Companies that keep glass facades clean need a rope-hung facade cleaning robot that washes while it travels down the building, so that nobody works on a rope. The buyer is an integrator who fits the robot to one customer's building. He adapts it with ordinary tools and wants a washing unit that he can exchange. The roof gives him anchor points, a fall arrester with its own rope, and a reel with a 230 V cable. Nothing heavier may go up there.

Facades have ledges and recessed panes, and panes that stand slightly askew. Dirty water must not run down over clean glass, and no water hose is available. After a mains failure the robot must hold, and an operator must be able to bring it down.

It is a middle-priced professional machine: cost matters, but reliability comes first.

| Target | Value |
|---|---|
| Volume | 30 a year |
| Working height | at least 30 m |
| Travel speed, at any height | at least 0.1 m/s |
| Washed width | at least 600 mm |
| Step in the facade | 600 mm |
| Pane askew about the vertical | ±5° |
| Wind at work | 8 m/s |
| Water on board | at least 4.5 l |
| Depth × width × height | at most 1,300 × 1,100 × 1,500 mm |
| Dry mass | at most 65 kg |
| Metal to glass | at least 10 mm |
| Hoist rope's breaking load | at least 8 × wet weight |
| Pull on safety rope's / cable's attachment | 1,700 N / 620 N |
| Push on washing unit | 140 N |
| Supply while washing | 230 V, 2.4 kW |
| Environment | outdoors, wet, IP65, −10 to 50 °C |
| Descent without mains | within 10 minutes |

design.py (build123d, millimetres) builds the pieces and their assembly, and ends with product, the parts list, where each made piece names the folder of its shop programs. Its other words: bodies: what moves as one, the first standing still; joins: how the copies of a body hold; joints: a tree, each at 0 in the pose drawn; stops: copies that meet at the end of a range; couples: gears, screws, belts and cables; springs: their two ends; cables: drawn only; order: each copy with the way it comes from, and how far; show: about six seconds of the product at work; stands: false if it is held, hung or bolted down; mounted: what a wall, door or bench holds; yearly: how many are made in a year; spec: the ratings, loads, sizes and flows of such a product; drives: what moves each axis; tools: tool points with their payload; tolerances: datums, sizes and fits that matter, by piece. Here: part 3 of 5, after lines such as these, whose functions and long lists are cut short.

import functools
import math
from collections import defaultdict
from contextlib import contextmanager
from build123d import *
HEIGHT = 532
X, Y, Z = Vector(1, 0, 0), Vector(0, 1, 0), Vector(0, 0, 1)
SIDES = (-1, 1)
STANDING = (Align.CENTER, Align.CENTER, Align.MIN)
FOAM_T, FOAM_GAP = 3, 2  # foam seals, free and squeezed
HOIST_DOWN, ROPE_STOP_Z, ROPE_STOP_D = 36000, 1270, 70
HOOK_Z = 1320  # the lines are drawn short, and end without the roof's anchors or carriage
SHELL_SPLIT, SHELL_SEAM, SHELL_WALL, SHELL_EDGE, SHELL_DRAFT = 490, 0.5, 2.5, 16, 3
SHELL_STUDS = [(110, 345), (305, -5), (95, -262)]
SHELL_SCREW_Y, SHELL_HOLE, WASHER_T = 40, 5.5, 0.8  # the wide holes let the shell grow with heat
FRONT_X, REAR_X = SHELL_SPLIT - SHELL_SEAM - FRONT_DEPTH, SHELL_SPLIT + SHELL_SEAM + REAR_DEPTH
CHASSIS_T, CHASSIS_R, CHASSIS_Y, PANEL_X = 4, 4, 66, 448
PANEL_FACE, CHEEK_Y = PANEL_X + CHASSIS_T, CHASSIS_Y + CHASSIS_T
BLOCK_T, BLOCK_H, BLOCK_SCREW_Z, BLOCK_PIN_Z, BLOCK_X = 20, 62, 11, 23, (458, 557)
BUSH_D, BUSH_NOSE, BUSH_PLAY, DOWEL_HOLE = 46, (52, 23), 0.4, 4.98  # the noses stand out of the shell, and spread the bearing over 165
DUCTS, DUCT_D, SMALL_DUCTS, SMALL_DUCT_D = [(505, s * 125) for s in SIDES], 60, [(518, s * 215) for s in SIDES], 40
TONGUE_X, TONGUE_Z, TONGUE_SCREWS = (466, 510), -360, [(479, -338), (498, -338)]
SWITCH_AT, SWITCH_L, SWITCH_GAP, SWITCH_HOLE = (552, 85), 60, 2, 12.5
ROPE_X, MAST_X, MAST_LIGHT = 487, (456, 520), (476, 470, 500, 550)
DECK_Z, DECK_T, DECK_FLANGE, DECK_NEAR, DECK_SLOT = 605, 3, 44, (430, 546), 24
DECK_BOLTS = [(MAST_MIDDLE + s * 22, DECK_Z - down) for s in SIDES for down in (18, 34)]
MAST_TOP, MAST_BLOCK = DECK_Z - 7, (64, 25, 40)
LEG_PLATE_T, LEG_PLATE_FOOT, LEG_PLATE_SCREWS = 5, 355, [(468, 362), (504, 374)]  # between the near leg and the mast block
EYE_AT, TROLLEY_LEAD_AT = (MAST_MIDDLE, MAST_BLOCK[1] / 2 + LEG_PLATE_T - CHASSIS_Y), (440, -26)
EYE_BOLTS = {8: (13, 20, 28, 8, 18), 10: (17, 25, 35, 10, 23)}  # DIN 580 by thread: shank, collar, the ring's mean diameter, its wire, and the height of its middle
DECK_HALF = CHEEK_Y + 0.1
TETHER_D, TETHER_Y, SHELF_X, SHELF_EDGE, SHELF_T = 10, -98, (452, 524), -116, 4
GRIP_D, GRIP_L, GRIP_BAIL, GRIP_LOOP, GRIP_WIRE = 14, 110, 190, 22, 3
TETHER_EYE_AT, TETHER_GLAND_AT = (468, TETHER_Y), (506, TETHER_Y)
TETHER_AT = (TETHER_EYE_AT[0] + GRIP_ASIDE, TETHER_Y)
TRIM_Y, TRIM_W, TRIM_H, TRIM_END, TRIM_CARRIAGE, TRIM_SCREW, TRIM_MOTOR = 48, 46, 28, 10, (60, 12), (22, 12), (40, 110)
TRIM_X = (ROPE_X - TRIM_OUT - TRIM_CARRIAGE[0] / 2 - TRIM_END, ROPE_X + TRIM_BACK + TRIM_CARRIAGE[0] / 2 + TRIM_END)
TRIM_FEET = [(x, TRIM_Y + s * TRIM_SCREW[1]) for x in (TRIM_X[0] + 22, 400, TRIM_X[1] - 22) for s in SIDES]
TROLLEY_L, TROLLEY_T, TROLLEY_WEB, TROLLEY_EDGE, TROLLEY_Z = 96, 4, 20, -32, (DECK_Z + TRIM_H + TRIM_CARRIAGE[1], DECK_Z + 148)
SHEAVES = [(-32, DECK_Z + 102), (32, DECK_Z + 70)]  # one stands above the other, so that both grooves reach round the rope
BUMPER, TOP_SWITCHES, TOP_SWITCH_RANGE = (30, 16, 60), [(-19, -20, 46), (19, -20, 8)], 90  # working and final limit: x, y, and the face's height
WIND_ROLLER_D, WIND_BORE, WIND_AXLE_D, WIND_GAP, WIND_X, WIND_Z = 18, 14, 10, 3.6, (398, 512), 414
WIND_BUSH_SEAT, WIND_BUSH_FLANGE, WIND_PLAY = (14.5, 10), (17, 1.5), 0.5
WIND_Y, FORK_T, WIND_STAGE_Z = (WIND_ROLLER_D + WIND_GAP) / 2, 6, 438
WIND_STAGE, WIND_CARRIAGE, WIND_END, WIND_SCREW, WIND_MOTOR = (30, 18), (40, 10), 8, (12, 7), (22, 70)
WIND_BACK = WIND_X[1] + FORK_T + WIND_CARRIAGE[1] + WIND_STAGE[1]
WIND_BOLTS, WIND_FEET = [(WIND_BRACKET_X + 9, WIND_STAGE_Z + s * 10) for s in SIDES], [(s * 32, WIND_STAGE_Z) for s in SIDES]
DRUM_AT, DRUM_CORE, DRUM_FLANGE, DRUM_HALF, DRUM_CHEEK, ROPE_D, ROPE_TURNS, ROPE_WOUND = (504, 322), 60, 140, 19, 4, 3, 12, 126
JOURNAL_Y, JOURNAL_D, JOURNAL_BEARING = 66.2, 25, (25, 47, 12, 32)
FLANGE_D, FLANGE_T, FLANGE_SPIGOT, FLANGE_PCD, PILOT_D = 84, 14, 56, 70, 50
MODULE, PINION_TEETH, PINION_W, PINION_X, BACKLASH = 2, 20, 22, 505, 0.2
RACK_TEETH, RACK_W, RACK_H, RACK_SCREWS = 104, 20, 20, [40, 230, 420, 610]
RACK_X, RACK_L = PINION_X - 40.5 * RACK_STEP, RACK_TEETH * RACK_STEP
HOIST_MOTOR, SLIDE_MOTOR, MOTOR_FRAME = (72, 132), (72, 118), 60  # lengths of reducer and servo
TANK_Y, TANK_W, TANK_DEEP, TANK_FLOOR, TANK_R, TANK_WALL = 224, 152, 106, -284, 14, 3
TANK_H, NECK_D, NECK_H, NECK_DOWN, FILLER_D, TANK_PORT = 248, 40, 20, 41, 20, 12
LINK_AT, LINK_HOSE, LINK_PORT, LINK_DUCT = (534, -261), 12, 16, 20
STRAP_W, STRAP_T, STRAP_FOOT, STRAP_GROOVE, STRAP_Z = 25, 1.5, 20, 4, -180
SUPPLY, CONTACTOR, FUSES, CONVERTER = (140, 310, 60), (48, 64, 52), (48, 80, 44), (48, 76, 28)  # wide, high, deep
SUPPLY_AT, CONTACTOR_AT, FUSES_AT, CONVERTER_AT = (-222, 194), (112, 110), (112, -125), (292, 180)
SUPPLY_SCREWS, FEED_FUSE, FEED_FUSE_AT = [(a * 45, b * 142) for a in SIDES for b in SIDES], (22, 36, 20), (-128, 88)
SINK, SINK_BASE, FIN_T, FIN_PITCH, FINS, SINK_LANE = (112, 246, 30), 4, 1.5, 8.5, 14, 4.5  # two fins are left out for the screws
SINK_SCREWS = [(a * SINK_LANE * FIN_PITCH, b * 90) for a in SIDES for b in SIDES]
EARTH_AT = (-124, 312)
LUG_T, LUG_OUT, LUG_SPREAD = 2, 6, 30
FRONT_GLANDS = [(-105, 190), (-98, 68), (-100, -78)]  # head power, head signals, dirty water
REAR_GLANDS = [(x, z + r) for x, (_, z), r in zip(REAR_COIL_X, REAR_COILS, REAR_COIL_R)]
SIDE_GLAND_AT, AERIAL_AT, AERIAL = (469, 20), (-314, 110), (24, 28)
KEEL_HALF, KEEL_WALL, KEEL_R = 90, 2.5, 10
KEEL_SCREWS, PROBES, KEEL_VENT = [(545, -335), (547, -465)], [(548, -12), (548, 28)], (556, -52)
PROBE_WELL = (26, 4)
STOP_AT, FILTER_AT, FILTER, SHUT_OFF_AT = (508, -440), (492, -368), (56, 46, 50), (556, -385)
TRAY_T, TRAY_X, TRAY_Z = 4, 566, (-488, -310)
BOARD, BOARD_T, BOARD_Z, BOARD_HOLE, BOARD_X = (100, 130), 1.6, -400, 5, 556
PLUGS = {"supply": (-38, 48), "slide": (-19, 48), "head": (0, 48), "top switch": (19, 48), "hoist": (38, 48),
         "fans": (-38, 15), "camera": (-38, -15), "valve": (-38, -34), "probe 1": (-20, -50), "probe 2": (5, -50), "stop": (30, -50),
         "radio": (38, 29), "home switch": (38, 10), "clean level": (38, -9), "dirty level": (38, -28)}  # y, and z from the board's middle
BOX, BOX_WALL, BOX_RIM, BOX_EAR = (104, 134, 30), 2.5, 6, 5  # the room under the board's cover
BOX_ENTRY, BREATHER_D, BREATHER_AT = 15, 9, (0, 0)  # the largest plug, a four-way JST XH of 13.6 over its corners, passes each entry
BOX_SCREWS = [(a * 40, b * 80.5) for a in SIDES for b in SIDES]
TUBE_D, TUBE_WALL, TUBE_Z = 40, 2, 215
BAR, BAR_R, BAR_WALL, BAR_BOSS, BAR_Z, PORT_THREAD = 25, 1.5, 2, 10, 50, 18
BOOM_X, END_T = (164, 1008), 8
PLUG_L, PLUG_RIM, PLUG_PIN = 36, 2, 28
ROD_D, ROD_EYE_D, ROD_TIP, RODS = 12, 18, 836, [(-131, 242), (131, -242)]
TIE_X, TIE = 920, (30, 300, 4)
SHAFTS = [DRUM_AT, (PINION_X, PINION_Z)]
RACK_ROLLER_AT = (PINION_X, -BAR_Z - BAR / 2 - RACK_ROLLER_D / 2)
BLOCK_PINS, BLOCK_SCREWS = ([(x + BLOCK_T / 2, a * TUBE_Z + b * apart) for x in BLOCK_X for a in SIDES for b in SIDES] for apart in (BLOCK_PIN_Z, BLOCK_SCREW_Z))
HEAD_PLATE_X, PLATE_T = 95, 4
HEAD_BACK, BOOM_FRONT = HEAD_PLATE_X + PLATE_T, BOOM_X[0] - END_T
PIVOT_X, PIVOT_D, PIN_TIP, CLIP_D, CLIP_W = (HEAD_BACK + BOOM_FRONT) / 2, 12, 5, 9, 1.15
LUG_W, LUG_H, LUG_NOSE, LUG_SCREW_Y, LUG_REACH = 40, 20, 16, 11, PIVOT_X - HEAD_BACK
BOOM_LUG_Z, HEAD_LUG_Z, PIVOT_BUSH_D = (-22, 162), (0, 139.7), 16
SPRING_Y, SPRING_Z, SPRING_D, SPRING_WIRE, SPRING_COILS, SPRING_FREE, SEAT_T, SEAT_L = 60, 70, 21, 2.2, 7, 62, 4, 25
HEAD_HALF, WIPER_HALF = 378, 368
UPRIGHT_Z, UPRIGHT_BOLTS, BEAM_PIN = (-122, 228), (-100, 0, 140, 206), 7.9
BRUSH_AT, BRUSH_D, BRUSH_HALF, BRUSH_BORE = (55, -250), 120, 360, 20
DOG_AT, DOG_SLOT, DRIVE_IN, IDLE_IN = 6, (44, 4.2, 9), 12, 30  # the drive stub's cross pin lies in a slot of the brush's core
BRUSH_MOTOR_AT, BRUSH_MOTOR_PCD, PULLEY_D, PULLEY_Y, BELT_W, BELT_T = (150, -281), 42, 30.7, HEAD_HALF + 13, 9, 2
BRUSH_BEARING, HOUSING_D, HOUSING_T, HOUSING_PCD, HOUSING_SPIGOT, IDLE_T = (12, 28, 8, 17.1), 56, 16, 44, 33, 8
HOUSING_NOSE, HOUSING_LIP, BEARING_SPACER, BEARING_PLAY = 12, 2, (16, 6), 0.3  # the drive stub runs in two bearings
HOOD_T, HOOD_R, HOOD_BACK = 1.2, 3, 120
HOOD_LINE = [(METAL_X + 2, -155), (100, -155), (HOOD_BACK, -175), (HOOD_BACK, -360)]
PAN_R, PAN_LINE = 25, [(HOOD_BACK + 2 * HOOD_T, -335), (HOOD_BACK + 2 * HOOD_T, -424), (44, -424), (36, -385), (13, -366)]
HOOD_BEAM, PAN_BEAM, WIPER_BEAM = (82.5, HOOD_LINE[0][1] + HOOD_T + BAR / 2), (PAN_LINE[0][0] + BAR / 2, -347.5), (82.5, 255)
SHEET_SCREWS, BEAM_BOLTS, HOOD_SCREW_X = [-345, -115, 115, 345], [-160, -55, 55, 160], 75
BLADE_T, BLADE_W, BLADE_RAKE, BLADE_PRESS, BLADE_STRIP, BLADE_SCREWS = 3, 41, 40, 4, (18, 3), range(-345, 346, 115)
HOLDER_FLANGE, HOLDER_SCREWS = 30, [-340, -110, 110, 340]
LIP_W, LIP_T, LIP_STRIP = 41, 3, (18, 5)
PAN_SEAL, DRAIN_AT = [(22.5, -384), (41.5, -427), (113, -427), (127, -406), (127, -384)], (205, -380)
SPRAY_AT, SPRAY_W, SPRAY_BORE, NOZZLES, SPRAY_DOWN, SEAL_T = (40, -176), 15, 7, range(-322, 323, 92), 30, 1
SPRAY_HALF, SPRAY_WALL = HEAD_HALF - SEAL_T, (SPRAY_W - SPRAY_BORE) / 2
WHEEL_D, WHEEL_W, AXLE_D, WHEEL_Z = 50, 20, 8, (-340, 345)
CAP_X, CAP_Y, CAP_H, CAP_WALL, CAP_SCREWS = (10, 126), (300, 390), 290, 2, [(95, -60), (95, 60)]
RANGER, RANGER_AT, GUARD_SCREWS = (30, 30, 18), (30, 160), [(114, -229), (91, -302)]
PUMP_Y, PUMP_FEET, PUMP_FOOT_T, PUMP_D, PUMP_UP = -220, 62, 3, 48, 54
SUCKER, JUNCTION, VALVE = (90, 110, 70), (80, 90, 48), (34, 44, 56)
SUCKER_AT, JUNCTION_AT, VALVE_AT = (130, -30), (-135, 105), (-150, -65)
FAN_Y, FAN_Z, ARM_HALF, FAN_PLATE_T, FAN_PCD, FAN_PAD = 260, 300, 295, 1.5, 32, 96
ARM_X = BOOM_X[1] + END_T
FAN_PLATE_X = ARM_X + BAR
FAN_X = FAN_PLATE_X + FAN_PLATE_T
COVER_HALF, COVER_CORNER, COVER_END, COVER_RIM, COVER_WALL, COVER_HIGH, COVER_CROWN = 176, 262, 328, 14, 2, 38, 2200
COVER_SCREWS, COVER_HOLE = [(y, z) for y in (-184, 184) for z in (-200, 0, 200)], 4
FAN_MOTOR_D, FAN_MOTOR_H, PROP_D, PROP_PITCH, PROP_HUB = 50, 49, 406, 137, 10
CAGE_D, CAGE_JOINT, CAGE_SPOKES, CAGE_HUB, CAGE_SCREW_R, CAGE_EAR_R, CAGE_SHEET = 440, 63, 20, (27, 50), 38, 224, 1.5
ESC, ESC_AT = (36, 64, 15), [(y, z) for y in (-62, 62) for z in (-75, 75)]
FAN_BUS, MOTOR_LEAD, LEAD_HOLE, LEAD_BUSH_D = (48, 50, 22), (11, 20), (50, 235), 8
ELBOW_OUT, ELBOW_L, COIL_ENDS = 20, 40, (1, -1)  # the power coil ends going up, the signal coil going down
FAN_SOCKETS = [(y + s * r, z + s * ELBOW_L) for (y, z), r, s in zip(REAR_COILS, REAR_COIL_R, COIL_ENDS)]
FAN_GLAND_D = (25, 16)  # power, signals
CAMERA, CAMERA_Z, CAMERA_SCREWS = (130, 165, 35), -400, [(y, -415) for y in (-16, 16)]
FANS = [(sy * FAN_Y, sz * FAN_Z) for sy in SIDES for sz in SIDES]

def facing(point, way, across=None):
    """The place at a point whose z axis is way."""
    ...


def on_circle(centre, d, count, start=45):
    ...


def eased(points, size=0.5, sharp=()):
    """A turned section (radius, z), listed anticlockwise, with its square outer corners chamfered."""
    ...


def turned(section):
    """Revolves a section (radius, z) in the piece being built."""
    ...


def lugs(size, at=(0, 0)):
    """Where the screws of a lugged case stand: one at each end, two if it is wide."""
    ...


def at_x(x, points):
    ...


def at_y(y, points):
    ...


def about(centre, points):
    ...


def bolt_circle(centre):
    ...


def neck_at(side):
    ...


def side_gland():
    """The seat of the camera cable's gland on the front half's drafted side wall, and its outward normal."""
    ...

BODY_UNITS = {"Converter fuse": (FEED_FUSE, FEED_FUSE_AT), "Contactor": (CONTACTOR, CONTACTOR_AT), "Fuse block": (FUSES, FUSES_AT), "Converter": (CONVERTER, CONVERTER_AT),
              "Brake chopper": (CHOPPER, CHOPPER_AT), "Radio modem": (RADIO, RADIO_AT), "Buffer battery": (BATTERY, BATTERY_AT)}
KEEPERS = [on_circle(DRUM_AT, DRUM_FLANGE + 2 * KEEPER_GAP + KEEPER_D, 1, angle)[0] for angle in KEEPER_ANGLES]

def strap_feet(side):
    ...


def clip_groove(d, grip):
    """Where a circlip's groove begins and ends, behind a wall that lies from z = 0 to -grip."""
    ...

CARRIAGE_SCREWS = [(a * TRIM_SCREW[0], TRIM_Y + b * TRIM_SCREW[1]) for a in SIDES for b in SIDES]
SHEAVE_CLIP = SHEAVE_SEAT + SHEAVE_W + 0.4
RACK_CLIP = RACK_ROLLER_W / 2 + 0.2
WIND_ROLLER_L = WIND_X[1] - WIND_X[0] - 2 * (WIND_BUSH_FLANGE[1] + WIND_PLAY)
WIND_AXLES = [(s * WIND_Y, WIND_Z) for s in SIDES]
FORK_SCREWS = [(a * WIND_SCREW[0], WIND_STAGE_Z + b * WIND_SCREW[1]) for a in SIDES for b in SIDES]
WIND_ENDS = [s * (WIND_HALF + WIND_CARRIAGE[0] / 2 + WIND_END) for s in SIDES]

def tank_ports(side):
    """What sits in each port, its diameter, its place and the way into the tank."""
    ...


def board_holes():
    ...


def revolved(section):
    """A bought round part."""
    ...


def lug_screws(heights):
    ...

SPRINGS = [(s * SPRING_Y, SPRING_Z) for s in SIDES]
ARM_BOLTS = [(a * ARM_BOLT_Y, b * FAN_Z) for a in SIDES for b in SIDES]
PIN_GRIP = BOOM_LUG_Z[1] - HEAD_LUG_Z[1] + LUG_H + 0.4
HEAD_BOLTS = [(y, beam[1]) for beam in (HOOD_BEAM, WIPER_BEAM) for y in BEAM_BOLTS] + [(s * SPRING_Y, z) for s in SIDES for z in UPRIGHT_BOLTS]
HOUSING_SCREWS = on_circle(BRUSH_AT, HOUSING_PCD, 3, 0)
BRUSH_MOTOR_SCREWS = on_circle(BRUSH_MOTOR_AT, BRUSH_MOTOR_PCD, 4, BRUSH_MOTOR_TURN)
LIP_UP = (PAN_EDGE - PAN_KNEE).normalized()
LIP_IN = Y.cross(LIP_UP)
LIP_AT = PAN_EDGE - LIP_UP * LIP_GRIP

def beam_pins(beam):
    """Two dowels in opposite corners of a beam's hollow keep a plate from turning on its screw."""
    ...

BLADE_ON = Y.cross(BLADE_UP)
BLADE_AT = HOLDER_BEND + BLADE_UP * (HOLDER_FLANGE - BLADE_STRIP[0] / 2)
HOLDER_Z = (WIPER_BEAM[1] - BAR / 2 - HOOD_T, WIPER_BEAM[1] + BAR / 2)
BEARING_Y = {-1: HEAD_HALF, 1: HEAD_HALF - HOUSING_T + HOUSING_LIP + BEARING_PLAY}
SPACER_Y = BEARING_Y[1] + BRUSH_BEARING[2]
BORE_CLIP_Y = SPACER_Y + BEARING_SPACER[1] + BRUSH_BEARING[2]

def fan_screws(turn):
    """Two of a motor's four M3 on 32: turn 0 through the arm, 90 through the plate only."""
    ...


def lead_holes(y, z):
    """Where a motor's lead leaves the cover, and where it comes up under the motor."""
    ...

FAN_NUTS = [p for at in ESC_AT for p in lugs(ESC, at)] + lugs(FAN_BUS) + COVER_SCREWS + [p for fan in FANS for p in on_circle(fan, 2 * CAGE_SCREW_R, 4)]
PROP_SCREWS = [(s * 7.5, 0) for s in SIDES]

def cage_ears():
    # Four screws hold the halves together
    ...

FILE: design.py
def circlip(d, groove, thick, rim):
    """For a shaft or a bore of diameter d; rim is its diameter away from the groove."""
    with BuildPart() as clip:
        turned([(groove / 2, 0), (rim / 2, 0), (rim / 2, thick), (groove / 2, thick)])
        Box(rim, d / 10, 4, align=(Align.MIN, Align.CENTER, Align.CENTER), mode=Mode.SUBTRACT)
    return clip.part


def panel_socket(d):
    """With its elbow plug, whose cable leaves toward +x."""
    top = ELBOW_OUT + d / 2
    with BuildPart() as part:
        turned(eased([(0, -12), (d / 2, -12), (d / 2, 0), (d / 2 + 3, 0), (d / 2 + 3, 4), (d / 2 + 1, 4), (d / 2 + 1, top), (0, top)]))
        with Locations(facing((0, 0, ELBOW_OUT), X)):
            Cylinder(d / 2 - 2.5, ELBOW_L, align=STANDING)
    return part.part


def fitting(d, reach, bore, head=14, high=14):
    """A hose fitting whose shank reaches into its hole."""
    return revolved([(bore / 2, -reach), (d / 2, -reach), (d / 2, 0), (head / 2, 0), (head / 2, high - 2), (head / 2 - 1.5, high), (bore / 2, high)])


def tank_grommet(inside, outside, port=TANK_PORT):
    """A rubber part for a tank's port: squeezed in the hole, with a lip behind the wall."""
    r, behind = port / 2 + 0.3, -TANK_WALL - 0.5
    return revolved([*inside, (r - 1, behind - 3.5), (r + 0.7, behind - 0.5), (r + 0.7, behind), (r, behind), (r, 0), *outside])


# ---- Where each copy stands, on which link, and the order in which they go together

PLACES, BODIES, JOINS, ORDER, WHEELS, IDLERS = defaultdict(list), defaultdict(list), [], [[]], {}, {}


def put(name, body, *places):
    names = [f"{name}-{len(PLACES[name]) + k + 1}" for k in range(len(places))]
    PLACES[name] += places
    BODIES[body] += names
    return names


def step(names, way=None, travel=60, **more):
    """These copies come in from that way."""
    ORDER[-1].append({"put": names, **({"from": tuple(way), "travel": travel} if way else {}), **more})
    return names


def fit(name, body, places, way=None, travel=60, **more):
    return step(put(name, body, *places), way, travel, **more)


def fasten(name, body, points, way, travel=45):
    """Screws, nuts or fittings that stand on these points, with their heads toward way."""
    return fit(name, body, [facing(p, way) for p in points], way, travel)


def join(how, names, other):
    JOINS.extend([name, to, how] for name, to in zip(names, other * len(names) if len(other) == 1 else other))


@contextmanager
def aside(name, way, travel, **more):
    """What is built in this block is built aside, and then comes in as one."""
    ORDER.append([])
    yield
    steps = ORDER.pop()
    ORDER[-1].append({"group": name, "steps": steps})
    step(["@" + name], way, travel, **more)


def upright(x, y=0, z=0):
    """For a piece drawn with x along the wall, y up and z outward."""
    return Location(Plane((x, y, z), Y, X))


def sideways(y):
    """For a piece drawn with x outward and y up."""
    return Location(Plane((0, y, 0), X, -Y))


def bearing(name, on, moves, place):
    return put(name + " inner ring", moves, place) + put(name + " outer ring", on, place)


M3_8, M3_6, M3_16, M3_35 = "Screw M3x8, thread lock", "Button screw M3x6, locking patch", "Screw M3x16, thread lock", "Screw M3x35, thread lock"
M4_6, M4_10, M4_12, M4_20, M4_40 = "Button screw M4x6, locking patch", "Button screw M4x10, locking patch", "Button screw M4x12, locking patch", "Screw M4x20, locking patch", "Screw M4x40, locking patch"
M5_12, M5_16, M5_20, M5_25, M5_35, M5_45, NUT = "Screw M5x12, thread lock", "Screw M5x16, thread lock", "Screw M5x20, thread lock", "Screw M5x25, thread lock", "Screw M5x35, thread lock", "Screw M5x45", "Lock nut M5"
M6_16, M6_20, M8_20, TAPPER = "Screw M6x16, thread lock", "Screw M6x20, thread lock", "Screw M8x20, thread lock", "Tapping screw"


def mount(name, body, x, size, at, screw=M4_6):
    """A lugged case on an upright plate."""
    fit(name, body, [upright(x, *at)], X, 150)
    fasten(screw, body, at_x(x + LUG_T, lugs(size, at)), X, 80)


def bushed(name, d, at, way, grip, wall):
    """A flanged bush pressed into a wall, and the circlip behind it."""
    bush = fasten(name, "body", [at], way)
    join("press", bush, wall)
    join("snap", fasten(f"Circlip {d}", "body", [Vector(at) + way * (clip_groove(d, grip)[0] - 0.05)], -way, 20), bush)


def shell_screws(x, points, way):
    fasten("Washer M4", "body", at_x(x, points), way)
    fasten(M4_10, "body", at_x(x + way.X * WASHER_T, points), way)


def build_chassis_half(side, driven, name, link):
    half = fit("Far chassis" if side > 0 else "Near chassis", "body", [Location()])
    join("press", fit("Shell standoff", "body", [facing(p, -X) for p in at_x(PANEL_FACE, [(side * y, z) for y, z in SHELL_STUDS])], X), half)
    bushed("Rod eye", ROD_EYE_D, (PANEL_X, *RODS[side > 0]), -X, CHASSIS_T, half)
    if side < 0:
        join("press", fit("Earth stud", "body", [facing(at_x(PANEL_X, [EARTH_AT])[0], X)], -X), half)
        fit("Leg plate", "body", [Location()], Y)
        fasten(M5_20, "body", at_y(-CHEEK_Y, LEG_PLATE_SCREWS), -Y)
        fasten(NUT, "body", at_y(LEG_PLATE_T - CHASSIS_Y, LEG_PLATE_SCREWS), Y)
    for duct in at_y(side * CHEEK_Y, DUCTS):
        join("press", fasten("Duct bush", "body", [duct], Y * side), half)
    join("press", fasten("Small duct bush", "body", at_y(side * CHEEK_Y, SMALL_DUCTS[:1]), Y * side), half)
    join("press", fasten("Link bush", "body", at_y(side * CHEEK_Y, [LINK_AT]), Y * side), half)
    fasten("Cable gland M25", "body", at_y(side * CHEEK_Y, REAR_GLANDS[:1]), Y * side)
    fasten("Gland nut M25", "body", at_y(side * CHASSIS_Y, REAR_GLANDS[:1]), Y * -side)
    if side < 0:
        fasten("Cable gland M12", "body", at_y(-CHEEK_Y, REAR_GLANDS[1:]), -Y)
    fasten("Bearing flange", "body", at_y(side * CHEEK_Y, SHAFTS), Y * side)
    face = facing(at_y(side * (CHEEK_Y + FLANGE_T), [SHAFTS[driven]])[0], Y * -side)
    step(put(name, "body", face) + put(name + " shaft", link, face), Y * side, 300)
    fasten(M5_25, "body", at_y(side * CHASSIS_Y, bolt_circle(SHAFTS[0]) + bolt_circle(SHAFTS[1])), Y * -side)
    fasten(NUT, "body", at_y(side * (CHEEK_Y + FLANGE_T), bolt_circle(SHAFTS[1 - driven])), Y * side)


def build_shaft(name, link, shaft, side):
    with aside(link, -Y, 200):
        part = fit(name, link, [facing((shaft[0], 0, shaft[1]), Y * side)])
        for s in SIDES:
            join("press", step(bearing("Shaft bearing", "body", link, facing((shaft[0], s * JOURNAL_Y, shaft[1]), Y * s)), Y * s)[:1], part)
        if name == "Drum":
            # The rope is really wound on last, down between the sheaves and the level wind's rollers
            join("linked", fit("Wound hoist rope", link, [facing((shaft[0], 0, shaft[1]), Y)], in_place="wound"), part)


def idler(name, link, on, at, axis, way):
    """A roller or sheave that turns freely."""
    IDLERS[link] = (on, at, axis)
    return fit(name, link, [facing(at, axis)], way, 130)


def clip_on(body, at, way):
    """An E-clip in the groove that begins at this point, pushed on from below."""
    fit("Pivot clip", body, [facing(Vector(at) + way * 0.025, way, Z)], -Z, 40)


def switch(name, body, face, way, wall, thick):
    """A threaded switch between its two nuts; wall is how far the wall's front lies behind the switch's face."""
    fit(name, body, [facing(face, way)], -way, 80)
    fasten("Switch nut", body, [Vector(face) - way * wall], way, wall + 6)
    fasten("Switch nut", body, [Vector(face) - way * (wall + thick)], -way, SWITCH_L - wall)

def build_level_wind():
    front, back = WIND_X
    with aside("level wind", -Y, 150):
        fit("Wind bracket", "body", [Location()])
        seats = [facing((x, 0, WIND_STAGE_Z), -X, -Y) for x in (WIND_BACK, back + FORK_T)]
        step(put("Wind stage", "body", seats[0]) + put("Wind carriage", "wind fork", seats[1]), -X)
        fasten(M4_10, "body", at_x(WIND_BACK + DECK_T, WIND_FEET), X)
        with aside("wind fork", -X, 60):
            fit("Wind fork", "wind fork", [upright(back)])
            fit("Wind axle", "wind fork", [facing(p, X) for p in at_x(front, WIND_AXLES)], -X)
            fasten(M5_16, "wind fork", at_x(back + FORK_T, WIND_AXLES), X)
            for link, at in zip(("near wind roller", "far wind roller"), at_x(front + WIND_PLAY + WIND_BUSH_FLANGE[1], WIND_AXLES)):
                with aside(link, -X, 130):
                    sleeve = idler("Wind roller", link, "wind fork", at, X, None)
                    for end, way in ((0, -X), (WIND_ROLLER_L, X)):
                        join("press", fasten("Wind bush", link, [Vector(at) + X * end], way), sleeve)
            fit("Wind tie", "wind fork", [upright(front - PLATE_T)], -X)
            fasten(M5_12, "wind fork", at_x(front - PLATE_T, WIND_AXLES), -X)
        fasten(M4_12, "wind fork", at_x(back, FORK_SCREWS), -X)


def build_trolley():
    low, high = TROLLEY_Z
    with aside("trolley", Z, 60):
        frame = fit("Rope trolley", "trolley", [Pos(ROPE_X, 0, 0)])
        for (x, z), link in zip(SHEAVES, ("front sheave", "rear sheave")):
            seat = Vector(ROPE_X + x, TROLLEY_WEB, z)
            fasten("Sheave axle", "trolley", [seat], -Y)
            fasten(M6_16, "trolley", [seat + Y * TROLLEY_T], Y)
            idler("Rope sheave", link, "trolley", seat - Y * TROLLEY_WEB, Y, -Y)
            clip_on("trolley", seat - Y * SHEAVE_CLIP, -Y)
        join("glue", fasten("Rope bumper", "trolley", [(ROPE_X, 0, high)], Z), frame)
        for x, y, out in TOP_SWITCHES:
            switch("Top switch", "trolley", (ROPE_X + x, y, high + out), Z, out, TROLLEY_T)
    fasten(M4_10, "trolley", [(*p, low + TROLLEY_T) for p in about((ROPE_X, 0), CARRIAGE_SCREWS)], Z, 80)


def build_deck():
    under, half = DECK_Z - DECK_T, DECK_HALF + DECK_T
    with aside("deck", Z, 100):
        fit("Rope deck", "body", [Location()])
        fit("Mast block", "body", [Pos(*EYE_AT, under - MAST_BLOCK[2])], -Z)
        fit("Safety eye, thread lock", "body", [facing((*EYE_AT, DECK_Z), Z, Y)], Z)
        fasten("Cable gland M12", "body", [(*TROLLEY_LEAD_AT, under)], -Z)
        fasten("Gland nut M12", "body", [(*TROLLEY_LEAD_AT, DECK_Z)], Z)
        step(put("Trim stage", "body", Pos(0, TRIM_Y, DECK_Z)) + put("Trim carriage", "trolley", Pos(ROPE_X, TRIM_Y, TROLLEY_Z[0])), Z)
        fasten(M4_10, "body", [(*p, under) for p in TRIM_FEET], -Z)
        build_trolley()
    fasten(M5_16, "body", at_y(half, DECK_BOLTS), Y)
    fasten(NUT, "body", at_y(CHASSIS_Y, DECK_BOLTS), -Y, 20)
    fit("Tether bracket", "body", [Location()], -Y)
    fasten(M5_25, "body", at_y(-half - SHELF_T, DECK_BOLTS), -Y)
    fasten("Cable gland M16", "body", [(*TETHER_GLAND_AT, DECK_Z)], Z)
    eye = fit("Tether eye", "body", [facing((*TETHER_EYE_AT, DECK_Z), Z, Y)], Z)
    fasten("Lock nut M8", "body", [(*TETHER_EYE_AT, DECK_Z - SHELF_T)], -Z)
    *_, mean, wire, high = EYE_BOLTS[8]
    join("linked", fit("Tether grip", "body", [Pos(*TETHER_EYE_AT, DECK_Z + high + (mean - wire) / 2)], in_place="opened"), eye)


def build_chassis():
    build_chassis_half(1, 0, "Hoist gearmotor", "drum")
    for x, way in ((BLOCK_X[0] + BLOCK_T, -X), (BLOCK_X[1], X)):
        for s in SIDES:
            with aside(f"guide {len(PLACES['Guide block']) + 1}", -Y, 150):
                block = fit("Guide block", "body", [facing((x, 0, s * TUBE_Z), way)])
                bushed("Guide bush", BUSH_D, Vector(x, 0, s * TUBE_Z) + way * BLOCK_T, way, BLOCK_T, block)
                for k in SIDES:
                    pins = [Vector(x, k * (CHEEK_Y - 12), s * TUBE_Z + j * BLOCK_PIN_Z) + way * BLOCK_T / 2 for j in SIDES]
                    join("press", fasten("Dowel 5x12", "body", pins, Y * k), block)
    fasten(M6_16, "body", at_y(CHEEK_Y, BLOCK_SCREWS), Y)
    build_shaft("Drum", "drum", SHAFTS[0], 1)
    build_shaft("Pinion shaft", "pinion", SHAFTS[1], -1)
    fit("Rope keeper", "body", [facing(p, Y) for p in at_y(-CHASSIS_Y, KEEPERS)], -Y, 150)
    build_level_wind()
    with aside("near chassis", -Y, 200):
        build_chassis_half(-1, 1, "Slide gearmotor", "pinion")
    fasten(M6_16, "body", at_y(-CHEEK_Y, BLOCK_SCREWS), -Y)
    for s in SIDES:
        fasten(M5_12, "body", at_y(s * CHEEK_Y, KEEPERS), Y * s)
        fasten(M4_10, "body", at_y(s * CHEEK_Y, WIND_BOLTS), Y * s)
    face = BAR / 2 + TIE[2] + SWITCH_GAP
    switch("Limit switch", "body", (SWITCH_AT[0], face, SWITCH_AT[1]), -Y, CHASSIS_Y - face, CHASSIS_T)
    build_deck()


def build_slide():
    """The tubes and the rack go in once the chassis is closed, and are tried through their stroke."""
    start, end = BOOM_X
    for s in SIDES:
        with aside(f"tube {(s + 3) // 2}", X, 900):
            tube = fit("Guide tube", "boom", [facing((start + PLUG_RIM, 0, s * TUBE_Z), X)])
            for x, way in ((start, X), (end, -X)):
                plug = fit("Tube plug", "boom", [facing((x, 0, s * TUBE_Z), way)], -way)
                join("glue", plug, tube)
                join("press", fasten("Spring pin 4x40", "boom", [Vector(x, -TUBE_D / 2, s * TUBE_Z) + way * PLUG_PIN], Y), plug)
    with aside("rack bar", None, 0, path=[[0, 0, -6], [900, 0, 0]]):
        fit("Rack bar", "boom", [facing((start, 0, -BAR_Z), X, Z)])
        fit("Rack", "boom", [Pos(RACK_X, 0, BAR / 2 - BAR_Z)], Z)
        fasten(M5_35, "boom", [(RACK_X + x, 0, -BAR_Z - BAR / 2) for x in RACK_SCREWS], -Z)
    middle = Vector(at_y(0, [RACK_ROLLER_AT])[0])
    with aside("rack roller", None, 0, path=[[0, 0, -10], [-400, 0, 0]]):
        fit("Rack axle", "body", [facing(middle, Y)])
        idler("Rack roller", "rack roller", "body", middle, Y, Y)
        for s in SIDES:
            clip_on("body", middle + Y * s * RACK_CLIP, Y * s)
    for s in SIDES:
        fasten(M5_12, "body", [middle + Y * s * CHEEK_Y], Y * s)


def build_controller():
    floor = TRAY_X - TRAY_T
    seat, on_cover = facing((floor, 0, BOARD_Z), -X, -Y), lambda high, points: [(floor - high, y, BOARD_Z + z) for y, z in points]
    with aside("controller", -Z, 100):
        tray = fit("Electronics tray", "body", [Location()])
        posts = [(y, BOARD_Z + z) for y, z in board_holes()]
        join("press", fit("Board standoff", "body", [facing(p, -X) for p in at_x(TRAY_X, posts)], X), tray)
        fit("Controller board", "body", [facing((BOARD_X, 0, BOARD_Z), -X, -Y)], -X, 120)
        fasten(M3_6, "body", at_x(BOARD_X - BOARD_T, posts), -X)
        join("glue", fit("Board gasket", "body", [seat], -X, 120), tray)
    for s in SIDES:
        fasten(M4_10, "body", at_y(s * CHEEK_Y, TONGUE_SCREWS), Y * s)
    # The leads are passed through the loose cover and plugged in; then it is screwed down and the split grommets go round them.
    cover = fit("Board cover", "body", [seat], -X, 150)
    fasten(M4_10, "body", on_cover(BOX_EAR, BOX_SCREWS), -X)
    join("press", fasten("Entry grommet", "body", on_cover(BOX[2] + BOX_WALL, PLUGS.values()), -X), cover)
    join("press", fasten("Breather", "body", on_cover(BOX[2] + BOX_WALL, [BREATHER_AT]), -X), cover)


def build_body():
    fasten("Cable gland M16", "body", at_x(PANEL_X, FRONT_GLANDS), -X)
    fit("Power supply", "body", [upright(PANEL_FACE, *SUPPLY_AT)], X, 150)
    fasten(M4_10, "body", at_x(PANEL_X, about(SUPPLY_AT, SUPPLY_SCREWS)), -X)
    fit("Heat sink", "body", [facing((PANEL_FACE, *SUPPLY_AT), Z, Y)], -X)
    fasten(M4_10, "body", at_x(PANEL_FACE - SINK_BASE, about(SUPPLY_AT, SINK_SCREWS)), -X)
    for name, (size, at) in BODY_UNITS.items():
        mount(name, "body", PANEL_FACE, size, at)
    fasten("Earth lug", "body", at_x(PANEL_FACE, [EARTH_AT]), X)
    fasten("Earth nut", "body", at_x(PANEL_FACE + 0.8, [EARTH_AT]), X)
    for side, name in ((1, "Clean tank"), (-1, "Dirty tank")):
        with aside(name.lower(), X, 200):
            place = upright(PANEL_FACE, side * TANK_Y, TANK_FLOOR)
            vessel = fit(name, "body", [place])
            for unit, _, at, way in tank_ports(side):
                port = place * facing(at, -way)
                join("snap", fit(unit, "body", [port], port.z_axis.direction), vessel)
        fit("Tank strap", "body", [upright(PANEL_FACE, side * TANK_Y, STRAP_Z)], X, 150)
        fasten(M4_6, "body", at_x(PANEL_FACE + STRAP_T, strap_feet(side)), X, 120)
        join("press", fasten("Tank cap", "body", at_x(PANEL_FACE - NECK_H, [neck_at(side)]), -X), vessel)
    build_controller()
    front = facing((SHELL_SPLIT - SHELL_SEAM, 0, 0), -X, -Y)
    with aside("front shell", -X, 350):
        shell = fit("Front shell", "body", [front])
        join("glue", fasten("Radio aerial", "body", at_x(FRONT_X, [AERIAL_AT]), -X), shell)
        seat, out = side_gland()
        gland_at, nut_at = front * facing(seat, out), front * facing(seat - out * SHELL_WALL, -out)
        fit("Cable gland M12", "body", [gland_at], gland_at.z_axis.direction)
        fit("Gland nut M12", "body", [nut_at], nut_at.z_axis.direction, 20)
    shell_screws(FRONT_X, [(s * y, z) for y, z in SHELL_STUDS for s in SIDES], -X)
    # Nothing is fixed to the rear shell: with its four screws out it slides back over the coils, as far as the camera, and hoses and cables stay as they are.
    fit("Rear shell", "body", [upright(SHELL_SPLIT + SHELL_SEAM)], X, 550)
    shell_screws(REAR_X, [(a * SHELL_SCREW_Y, b * TUBE_Z) for a in SIDES for b in SIDES], X)
    with aside("keel", -Z, 250):
        fit("Keel", "body", [Location()])
        seats = [Vector(*p, PROBE_WELL[1] - HEIGHT) for p in PROBES]
        fasten("Ultrasonic probe", "body", seats, -Z)
        fasten("Gland nut M16", "body", [p + Z * KEEL_WALL for p in seats], Z, 30)
        fasten("Stop button", "body", at_y(KEEL_HALF, [STOP_AT]), Y)
        fasten("Stop button nut", "body", at_y(KEEL_HALF - KEEL_WALL, [STOP_AT]), -Y)
    for s in SIDES:
        fasten(M4_10, "body", at_y(s * (CHASSIS_Y + 4), KEEL_SCREWS), Y * s)
    for name, size, at in (("Water filter", FILTER, FILTER_AT), ("Shut-off valve", VALVE, SHUT_OFF_AT)):
        fasten(name, "body", at_y(KEEL_HALF, [at]), Y, 60)
        fasten(TAPPER, "body", at_y(KEEL_HALF + LUG_T, lugs(size, at)), Y)


def build_boom():
    start, end = BOOM_X
    for k, s in enumerate(SIDES):
        for x, way in ((start, X), (end, -X)):
            join("press", fit("Buffer", "boom", [facing((x, 0, s * TUBE_Z), way)], -way), [f"Guide tube-{k + 1}"])
    fit("Upper bar", "boom", [facing((start, 0, BAR_Z), X, Z)], X, 900)
    for s in SIDES:
        fit("Cross tie", "boom", [facing((TIE_X, s * BAR / 2, 0), Y * s)], Y * s)
    bolts = [(TIE_X, s * BAR_Z) for s in SIDES]
    fasten(M5_45, "boom", at_y(-BAR / 2 - TIE[2], bolts), -Y, 60)
    fasten(NUT, "boom", at_y(BAR / 2 + TIE[2], bolts), Y)
    with aside("boom plate", -X, 750):
        fit("Boom plate", "boom", [upright(BOOM_FRONT)])
        fit("Boom lug", "boom", [facing((PIVOT_X, 0, z - LUG_H / 2), Z, -X) for z in BOOM_LUG_Z], -X)
        fasten(M6_20, "boom", at_x(start, lug_screws(BOOM_LUG_Z)), X)
        fasten("Spring seat", "boom", at_x(BOOM_FRONT, SPRINGS), -X)
        fasten(M4_20, "boom", at_x(start, SPRINGS), X)
        fit("Coil rod", "boom", [facing(p, X) for p in at_x(start, RODS)], X)
        fasten(M6_20, "boom", at_x(BOOM_FRONT, RODS), -X)
    for x, way in ((BOOM_FRONT, -X), (ARM_X, X)):
        if way == X:
            fit("Fan spine", "boom", [upright(end)], X)
        fasten(M8_20, "boom", [(x, 0, s * TUBE_Z) for s in SIDES], way)
        fasten(M6_20, "boom", [(x, 0, s * BAR_Z) for s in SIDES], way)
    fit("Obstacle camera", "boom", [upright(end, 0, CAMERA_Z)], -Y, 150)
    fasten(M5_16, "boom", at_x(ARM_X, CAMERA_SCREWS), X)


def build_wheel(y, z, way, link):
    """A guide wheel whose axle stands on a plate's face and points that way."""
    at = Vector(WHEEL_D / 2, y, z)
    with aside(link, way, 40):
        fit("Wheel axle", "head", [facing(at, way)])
        fit("Guide wheel", link, [facing(at + way * 0.5, way)], -way)
    fasten(M5_12, "head", [at - way * PLATE_T], -way)
    WHEELS[link] = at


def pinned_plate(name, side, y, beam):
    """A plate on a beam's end, with its two dowels."""
    plate = fit(name, "head", [sideways(side * (y + PLATE_T / 2) + PLATE_T / 2)])
    join("press", fasten("Dowel 5x12", "head", at_y(side * (y + PLATE_T), beam_pins(beam)), Y * -side), plate)
    return plate


def build_head():
    fit("Head plate", "head", [upright(HEAD_PLATE_X)])
    for z, way in zip(HEAD_LUG_Z, (-Z, Z)):
        with aside(f"head lug {len(PLACES['Head lug']) + 1}", X, 60):
            ear = fit("Head lug", "head", [Pos(PIVOT_X, 0, z - LUG_H / 2)])
            join("press", fasten("Pivot bush", "head", [Vector(PIVOT_X, 0, z) + way * LUG_H / 2], way), ear)
    fasten(M6_16, "head", at_x(HEAD_PLATE_X, lug_screws(HEAD_LUG_Z)), -X)
    fasten("Spring seat", "head", at_x(HEAD_BACK, SPRINGS), X)
    fit("Head upright", "head", [Pos(HEAD_PLATE_X - BAR / 2, y, UPRIGHT_Z[0]) for y, _ in SPRINGS], -X)
    fasten(M4_40, "head", at_x(HEAD_PLATE_X - BAR, SPRINGS), -X, 60)
    fit("Hood beam", "head", [facing((HOOD_BEAM[0], -HEAD_HALF, HOOD_BEAM[1]), Y)], -X)
    fit("Wiper beam", "head", [facing((WIPER_BEAM[0], -WIPER_HALF, WIPER_BEAM[1]), Y)], -X)
    fasten(M5_35, "head", at_x(HEAD_BACK, HEAD_BOLTS), X)
    fasten(NUT, "head", at_x(HEAD_PLATE_X - BAR, HEAD_BOLTS), -X)
    for s, level in zip(SIDES, HOLDER_Z):
        with aside(f"wiper {(s + 3) // 2}", -X, 120):
            fit("Blade holder", "head", [Pos(0, 0, level)])
            for name, off in (("Wiper blade", HOOD_T), ("Blade strip", HOOD_T + BLADE_T)):
                fit(name, "head", [facing(BLADE_AT + Z * level + BLADE_ON * off, BLADE_ON, Y)], BLADE_ON)
            fasten(M4_10, "head", [BLADE_AT + (0, y, level) for y in BLADE_SCREWS], -BLADE_ON)
        fasten(TAPPER, "head", [(HOOD_SCREW_X, y, level + HOOD_T * (s > 0)) for y in HOLDER_SCREWS], Z * s)
    fit("Hood", "head", [Location()], -Z, 100)
    fasten(TAPPER, "head", [(HOOD_SCREW_X, y, HOOD_LINE[0][1]) for y in SHEET_SCREWS], -Z)
    with aside("drip pan", -Z, 120):
        fit("Drip pan", "head", [Location()])
        for name, off in (("Pan lip", HOOD_T), ("Lip strip", HOOD_T + LIP_T)):
            fit(name, "head", [facing(LIP_AT + LIP_IN * off, LIP_IN, Y)], LIP_UP)
        fasten(M4_10, "head", [LIP_AT + Y * y for y in BLADE_SCREWS], -LIP_IN)
        fasten("Pan outlet", "head", [(PAN_LINE[0][0], *DRAIN_AT)], X)
        fasten("Gland nut M12", "head", [(PAN_LINE[0][0] - HOOD_T, *DRAIN_AT)], -X, 20)
    fit("Pan beam", "head", [facing((PAN_BEAM[0], -HEAD_HALF, PAN_BEAM[1]), Y, Z)], X)
    fasten(TAPPER, "head", [(HOOD_LINE[-1][0], y, PAN_BEAM[1]) for y in SHEET_SCREWS], -X)
    for side in SIDES:
        with aside(f"end plate {(side + 3) // 2}", Y * side, 120):
            plate = pinned_plate("Far end plate" if side > 0 else "Near end plate", side, HEAD_HALF, HOOD_BEAM)
            join("glue", fit("Pan seal", "head", [sideways(side * (HEAD_HALF - FOAM_T / 2) + FOAM_T / 2)], Y * -side), plate)
            build_wheel(side * (HEAD_HALF + PLATE_T), WHEEL_Z[0], Y * side, f"lower wheel {(side + 3) // 2}")
            if side > 0:
                build_brush_drive()
                fasten(M4_12, "head", at_y(HEAD_HALF + PLATE_T, HOUSING_SCREWS), Y)
                face = facing(at_y(HEAD_HALF, [BRUSH_MOTOR_AT])[0], Y)
                step(put("Brush gearmotor", "head", face) + put("Brush gearmotor shaft", "brush motor", face), -Y)
                fasten(M4_10, "head", at_y(HEAD_HALF + PLATE_T, BRUSH_MOTOR_SCREWS), Y)
        fasten(M6_20, "head", at_y(side * (HEAD_HALF + PLATE_T), [HOOD_BEAM, PAN_BEAM]), Y * side)
    build_spray_bar()
    fit("Roller brush", "brush", [facing((BRUSH_AT[0], 0, BRUSH_AT[1]), Y)], path=[[0, -DRIVE_IN - 1.5, 0], [-150, 0, 0]])
    fit("Brush spring", "brush", [facing(on_brush(IDLE_IN - BRUSH_HALF), Y)], -Y, 100)
    with aside("brush idler", -Y, 80):
        housing = fit("Idle housing", "head", [facing(on_brush(-HEAD_HALF - PLATE_T), -Y)])
        build_stub(-1)
        join("snap", fasten("Circlip 28", "head", [on_brush(BEARING_PLAY - HEAD_HALF)], Y, 70), housing)
    fasten(M4_12, "head", at_y(-HEAD_HALF - PLATE_T - IDLE_T, HOUSING_SCREWS), -Y)
    pulleys = (("brush", BRUSH_AT), ("brush motor", BRUSH_MOTOR_AT))
    with aside("belt drive", Y, 45):
        for link, axis in pulleys:
            fasten("Brush pulley", link, at_y(PULLEY_Y, [axis]), Y)
        # The belt is an endless one, looped over both pulleys before they go on their shafts
        fit("Brush belt", "head", [sideways(PULLEY_Y + 1.5 + BELT_W)], in_place="wound")
    for link, axis in pulleys:
        fit("Set screw M4x6, thread lock", link, [facing((axis[0] + 11, PULLEY_Y + 16, axis[1]), X)], X, 15)
    fit("Belt guard", "head", [sideways(HEAD_HALF + PLATE_T)], Y)
    fasten(M4_6, "head", at_y(HEAD_HALF + PLATE_T + LUG_T, GUARD_SCREWS), Y)
    for side in SIDES:
        with aside(f"wheel plate {(side + 3) // 2}", Y * side, 60):
            pinned_plate("Wheel plate", side, WIPER_HALF, WIPER_BEAM)
            build_wheel(side * WIPER_HALF, WHEEL_Z[1], Y * -side, f"upper wheel {(side + 3) // 2}")
            fit("Wall sensor", "head", [facing(at_y(side * WIPER_HALF, [RANGER_AT])[0], Y * -side)], Y * -side)
            fasten(M4_6, "head", at_y(side * (WIPER_HALF - LUG_T), lugs(RANGER, RANGER_AT)), Y * -side)
        fasten(M6_20, "head", at_y(side * (WIPER_HALF + PLATE_T), [WIPER_BEAM]), Y * side)
        fit("Corner housing", "head", [Pos(0, 0, WIPER_BEAM[1]) * Rot(90 - 90 * side, 0, 0)], X, 130)
        fasten(M4_10, "head", [(x, side * (WIPER_HALF + PLATE_T + 5), WIPER_BEAM[1] + z) for x, z in CAP_SCREWS], Y * side)
    for name, size, at in (("Suction pump", SUCKER, SUCKER_AT), ("Head junction", JUNCTION, JUNCTION_AT), ("Water valve", VALVE, VALVE_AT)):
        mount(name, "head", HEAD_BACK, size, at)
    fit("Water pump", "head", [upright(PAN_BEAM[0] + BAR / 2, PUMP_Y, PAN_BEAM[1])], X)
    fasten(TAPPER, "head", [(PAN_BEAM[0] + BAR / 2 + PUMP_FOOT_T, PUMP_Y + s * PUMP_FEET, PAN_BEAM[1]) for s in SIDES], X)
    fit("Yaw spring", "head", [facing(p, X) for p in at_x(HEAD_BACK + SEAT_T, SPRINGS)], X)


def on_brush(y):
    return Vector(BRUSH_AT[0], y, BRUSH_AT[1])


def build_stub(side):
    """A stub of the brush with its bearings, which goes into its housing as one."""
    def press_on(y):
        join("press", step(bearing("Brush bearing", "head", "brush", facing(on_brush(side * y), Y * side)), Y * side)[:1], stub)

    with aside(f"stub {(side + 3) // 2}", Y, 80):
        stub = fit("Drive stub" if side > 0 else "Idle stub", "brush", [facing(on_brush(side * BRUSH_HALF), Y * side)])
        press_on(BEARING_Y[side])
        if side > 0:
            fasten("Bearing spacer", "brush", [on_brush(SPACER_Y)], Y)
            press_on(SPACER_Y + BEARING_SPACER[1])
    return stub


def build_brush_drive():
    """The housing with the drive stub in it; the cross pin goes in last."""
    with aside("brush drive", -Y, 80):
        housing = fit("Brush housing", "head", [facing(on_brush(HEAD_HALF), Y)])
        stub = build_stub(1)
        join("snap", fasten("Circlip 28", "head", [on_brush(BORE_CLIP_Y)], Y), housing)
        join("press", fit("Spring pin 4x40", "brush", [facing(on_brush(BRUSH_HALF - DOG_AT) - X * 20, X)], X, 60), stub)


def build_spray_bar():
    """Each end plate is sealed on both faces: by a bonded seal toward the bar, and by the fitting's own seal outside."""
    jet = Vector(-math.cos(math.radians(SPRAY_DOWN)), 0, -math.sin(math.radians(SPRAY_DOWN)))
    with aside("spray bar", -X, 80):
        fit("Spray bar", "head", [facing(at_y(-SPRAY_HALF, [SPRAY_AT])[0], Y, jet)])
        fasten("Spray nozzle", "head", [Vector(SPRAY_AT[0], y, SPRAY_AT[1]) + jet * SPRAY_W / 2 for y in NOZZLES], jet)
    for s in SIDES:
        fit("Spray seal", "head", [facing(at_y(s * SPRAY_HALF, [SPRAY_AT])[0], Y * s)], -X)
        fasten("Spray plug" if s > 0 else "Spray inlet", "head", at_y(s * (HEAD_HALF + PLATE_T), [SPRAY_AT]), Y * s)


FAN_LINKS = ["lower near fan", "upper near fan", "lower far fan", "upper far fan"]


def fan_hand(y, z):
    return 1 if y * z > 0 else -1


def build_fans():
    with aside("fan frame", X, 100):
        plate = fit("Fan plate", "boom", [upright(FAN_PLATE_X)])
        join("press", fasten("Clinch nut M3", "boom", at_x(FAN_PLATE_X, FAN_NUTS), -X), plate)
        join("press", fasten("Lead bush", "boom", at_x(FAN_PLATE_X, [p for fan in FANS for p in lead_holes(*fan)]), -X), plate)
        arms = fit("Fan arm", "boom", [facing((ARM_X + BAR / 2, -ARM_HALF, s * FAN_Z), Y) for s in SIDES], -X)
        for end in SIDES:
            join("press", fasten("Arm cap", "boom", [(ARM_X + BAR / 2, end * ARM_HALF, s * FAN_Z) for s in SIDES], Y * end, 20), arms)
        for fan, link in zip(FANS, FAN_LINKS):
            step(put("Fan motor", "boom", upright(FAN_X, *fan)) + put("Fan motor rotor", link, upright(FAN_X, *fan)), X)
        fasten(M3_35, "boom", at_x(ARM_X, fan_screws(0)), -X)
        fasten(M3_8, "boom", at_x(FAN_PLATE_X, fan_screws(90)), -X)
        for at in ESC_AT:
            mount("Speed controller", "boom", FAN_X, ESC, at, M3_6)
        mount("Fan bus", "boom", FAN_X, FAN_BUS, (0, 0), M3_6)
        for name, at, d, s in zip(("Power socket", "Coil socket"), FAN_SOCKETS, FAN_GLAND_D, COIL_ENDS):
            fit(name, "boom", [facing((FAN_PLATE_X, *at), -X, Z * -s)], -X)
            fasten(f"Gland nut M{d}", "boom", at_x(FAN_X, [at]), X)
    fasten(M5_45, "boom", at_x(BOOM_X[1], ARM_BOLTS), -X, 60)
    fasten(NUT, "boom", at_x(FAN_X, ARM_BOLTS), X)
    fit("Fan cover", "boom", [upright(FAN_X)], X, 80)
    fasten(M3_6, "boom", at_x(FAN_X + COVER_WALL, COVER_SCREWS), X)
    for fan, link in zip(FANS, FAN_LINKS):
        joint = FAN_X + CAGE_JOINT
        fit("Cage basket", "boom", [facing((joint, *fan), -X)], X, 100)
        fasten(M3_6, "boom", at_x(FAN_X + CAGE_SHEET, on_circle(fan, 2 * CAGE_SCREW_R, 4)), X, 80)
        fit("Propeller CW" if fan_hand(*fan) > 0 else "Propeller CCW", link, [upright(FAN_X + FAN_MOTOR_H, *fan)], X)
        fasten(M3_16, link, [(FAN_X + FAN_MOTOR_H + PROP_HUB, fan[0] + y, fan[1]) for y, _ in PROP_SCREWS], X)
        fit("Cage grille", "boom", [upright(joint, *fan)], X)
        fasten(M3_6, "boom", at_x(joint + CAGE_SHEET, about(fan, cage_ears())), X)


BODIES["roof"] = []
build_chassis()
build_slide()
build_body()
build_boom()
with aside("head", -X, 200):
    build_head()

for level, out in zip(BOOM_LUG_Z, (-Z, Z)):
    top = Vector(PIVOT_X, 0, level) + out * LUG_H / 2
    fit("Pivot pin", "boom", [facing(top, out)], path=[tuple(out * 55), (0, 55, 0), (150, 0, 0), (0, 450, 0)])
    fit("Pivot clip", "boom", [facing(top - out * (PIN_GRIP + 1.125), out, Y)], -Y, 40)
build_fans()
fit("Rope hook", "roof", [Pos(*at, HOOK_Z) for at in ((ROPE_X, 0), EYE_AT)], Z)
fit("Rope stop", "roof", [Pos(ROPE_X, 0, ROPE_STOP_Z)], Y)
fit("Mains plug", "roof", [Pos(*TETHER_AT, HOOK_Z)], Z)


def placed(name, piece):
    return [Pos(0, 0, HEIGHT) * place * piece for place in PLACES[name]]


def spot(*point):
    return [round(v, 3) for v in Vector(*point) + Z * HEIGHT]


# ---- Ropes, cables and hoses

CABLES = []


def leg(body, *points):
    return [(body, Vector(p), None) for p in points]


def coil(start, end, centre, radius, turns, links, phase, tail=1.4):
    """A coiled line along x, which runs out straight over a quarter turn and tail radii at each end; each half goes with the link at its end."""
    count, lead, way = round(4 * turns), math.copysign(tail * radius, end - start), []
    pitch = (end - start - 2 * lead) / count
    for k in range(-1, count + 2) if tail else range(count + 1):
        a = math.radians(phase + 90 * (k + 1))
        x, heading = start + lead + pitch * k, Vector(2 * pitch / math.pi, -radius * math.sin(a), radius * math.cos(a))
        if not 0 <= k <= count:
            x, heading = start if k < 0 else end, X * lead
        way.append((links[2 * k > count], Vector(x, centre[0] + radius * math.cos(a), centre[1] + radius * math.sin(a)), heading))
    return way


def cable(d, *legs, finish="black rubber"):
    """Lays a line through its legs, with each corner rounded to four diameters."""
    way, through = [point for part in legs for point in part], []
    for k, (body, p, heading) in enumerate(way):
        before, after = p - way[max(k - 1, 0)][1], way[min(k + 1, len(way) - 1)][1] - p
        if heading or not (before.length and after.length) or before.get_angle(after) < 1:
            through.append((body, p, heading or before + after))
            continue
        shares = 0.9 if k == 1 else 0.49, 0.9 if k == len(way) - 2 else 0.49
        back = min(4 * d * math.tan(math.radians(before.get_angle(after) / 2)), shares[0] * before.length, shares[1] * after.length)
        through += [(body, p - before.normalized() * back, before), (body, p + after.normalized() * back, after)]
    CABLES.append({"d": d, "finish": finish, "through": [[body, spot(p), [round(v, 3) for v in heading.normalized()]] for body, p, heading in through]})


PLUG_X, TURN_X = BOARD_X - BOARD_T - 9, 504
SUPPLY_SIDE, CONTACTOR_SIDE, VALVE_TOP = SUPPLY_AT[0] + SUPPLY[0] / 2, CONTACTOR_AT[0] - CONTACTOR[0] / 2, SHUT_OFF_AT[1] + VALVE[1] / 2
SLIDING, PORT_Y = ("body", "boom"), TANK_Y - TANK_W / 2 - 14
HOIST_PLUG_X, HOIST_PLUG_Z, SLIDE_PLUG_X = DRUM_AT[0] + MOTOR_FRAME / 2 + 7, DRUM_AT[1] - 15, PINION_X + MOTOR_FRAME / 2 + 7


def socket(name, x=PLUG_X):
    """A point in front of a plug on the controller board."""
    return x, PLUGS[name][0], BOARD_Z + PLUGS[name][1]


def plug(name, lane):
    """From a plug up through the keel's opening, in a lane (x, y) beside the guide tube."""
    return leg("body", socket(name), socket(name, min(lane[0], TURN_X)), (*lane, -305), (*lane, -262))


def lay_ropes():
    # Safety rope and tether are 40 m long; the roof's arrester and reel pay them out over the hoist's whole range. Only the stretch above the mast is drawn
    tangent = DRUM_AT[0] - ROPE_WOUND / 2 - 1
    cable(ROPE_D, leg("roof", (ROPE_X, 0, HOOK_Z)), leg("trolley", (ROPE_X, 0, TROLLEY_Z[1]), (ROPE_X, 0, SHEAVES[0][1] - 5)), leg("body", (tangent, 0, DRUM_AT[1] + 5)), finish="blackened steel")
    cable(8, leg("roof", (*EYE_AT, HOOK_Z)), leg("body", (*EYE_AT, DECK_Z + 44)))
    x, y = TETHER_GLAND_AT
    cable(TETHER_D, leg("roof", (*TETHER_AT, HOOK_Z)),
          leg("body", (*TETHER_AT, DECK_Z + GRIP_BAIL + GRIP_L + 40), (*TETHER_AT, DECK_Z + GRIP_BAIL - 5), (x + 62, y, DECK_Z + 148), (x + 62, y, DECK_Z + 92), (x, y, DECK_Z + 52), (x, y, DECK_Z - 60),
              (490, -106, 430), (490, -106, 280), (490, SUPPLY_SIDE, 280)))


def to_hoist(y):
    """Up into the plug of the hoist's servo."""
    return leg("body", (HOIST_PLUG_X, y, 250), (HOIST_PLUG_X, y, HOIST_PLUG_Z))


def lay_mast():
    """The top switches' leads lie in a rolling loop on the deck; the level wind and the trim stage are chained to the hoist's servo."""
    x, y = TROLLEY_LEAD_AT
    loops = [leg("trolley", (ROPE_X + along, across, TROLLEY_Z[1] + out - SWITCH_L), (ROPE_X + along, y + aside, DECK_Z + 40))
             + leg("body", (372, y + aside, DECK_Z + 40), (372, y + aside, DECK_Z + 14), (x, y + aside, DECK_Z + 14), (x, y + aside, DECK_Z - 55 - aside * 2), (x + aside * 2, -90, DECK_Z - 55 - aside * 2), (460, -84 + aside * 1.2, 465))
             for (along, across, out), aside in zip(TOP_SWITCHES, (1.6, -1.6))]
    cable(3, loops[0], leg("body", (460, -82, -90), (486, -82, -118), (486, -25, -118)), plug("top switch", (486, -25))[::-1])
    cable(3, loops[1], leg("body", (460, -86, 160), (513, -100, 134), (513, 170, 134)), to_hoist(195))
    gear = (WIND_BACK - WIND_MOTOR[0] / 2, WIND_ENDS[1], WIND_STAGE_Z + WIND_STAGE[0] / 2 + 8 + WIND_MOTOR[0])
    cable(6, leg("body", (HOIST_PLUG_X, 206, 337), (HOIST_PLUG_X, 206, 372), (518, 102, 372), (gear[0], 102, gear[2] - 4), (gear[0], gear[1], gear[2] - 4)))
    motor = (TRIM_X[0] + 1 + TRIM_MOTOR[1], TRIM_Y + TRIM_W / 2 + 8 + TRIM_MOTOR[0] / 2, DECK_Z + TRIM_MOTOR[0] / 2)
    cable(6, leg("body", (gear[0], gear[1] - 4, gear[2]), (gear[0], gear[1] - 4, 506), (gear[0], motor[1], 506), (440, motor[1], 506), (440, *motor[1:]), motor))
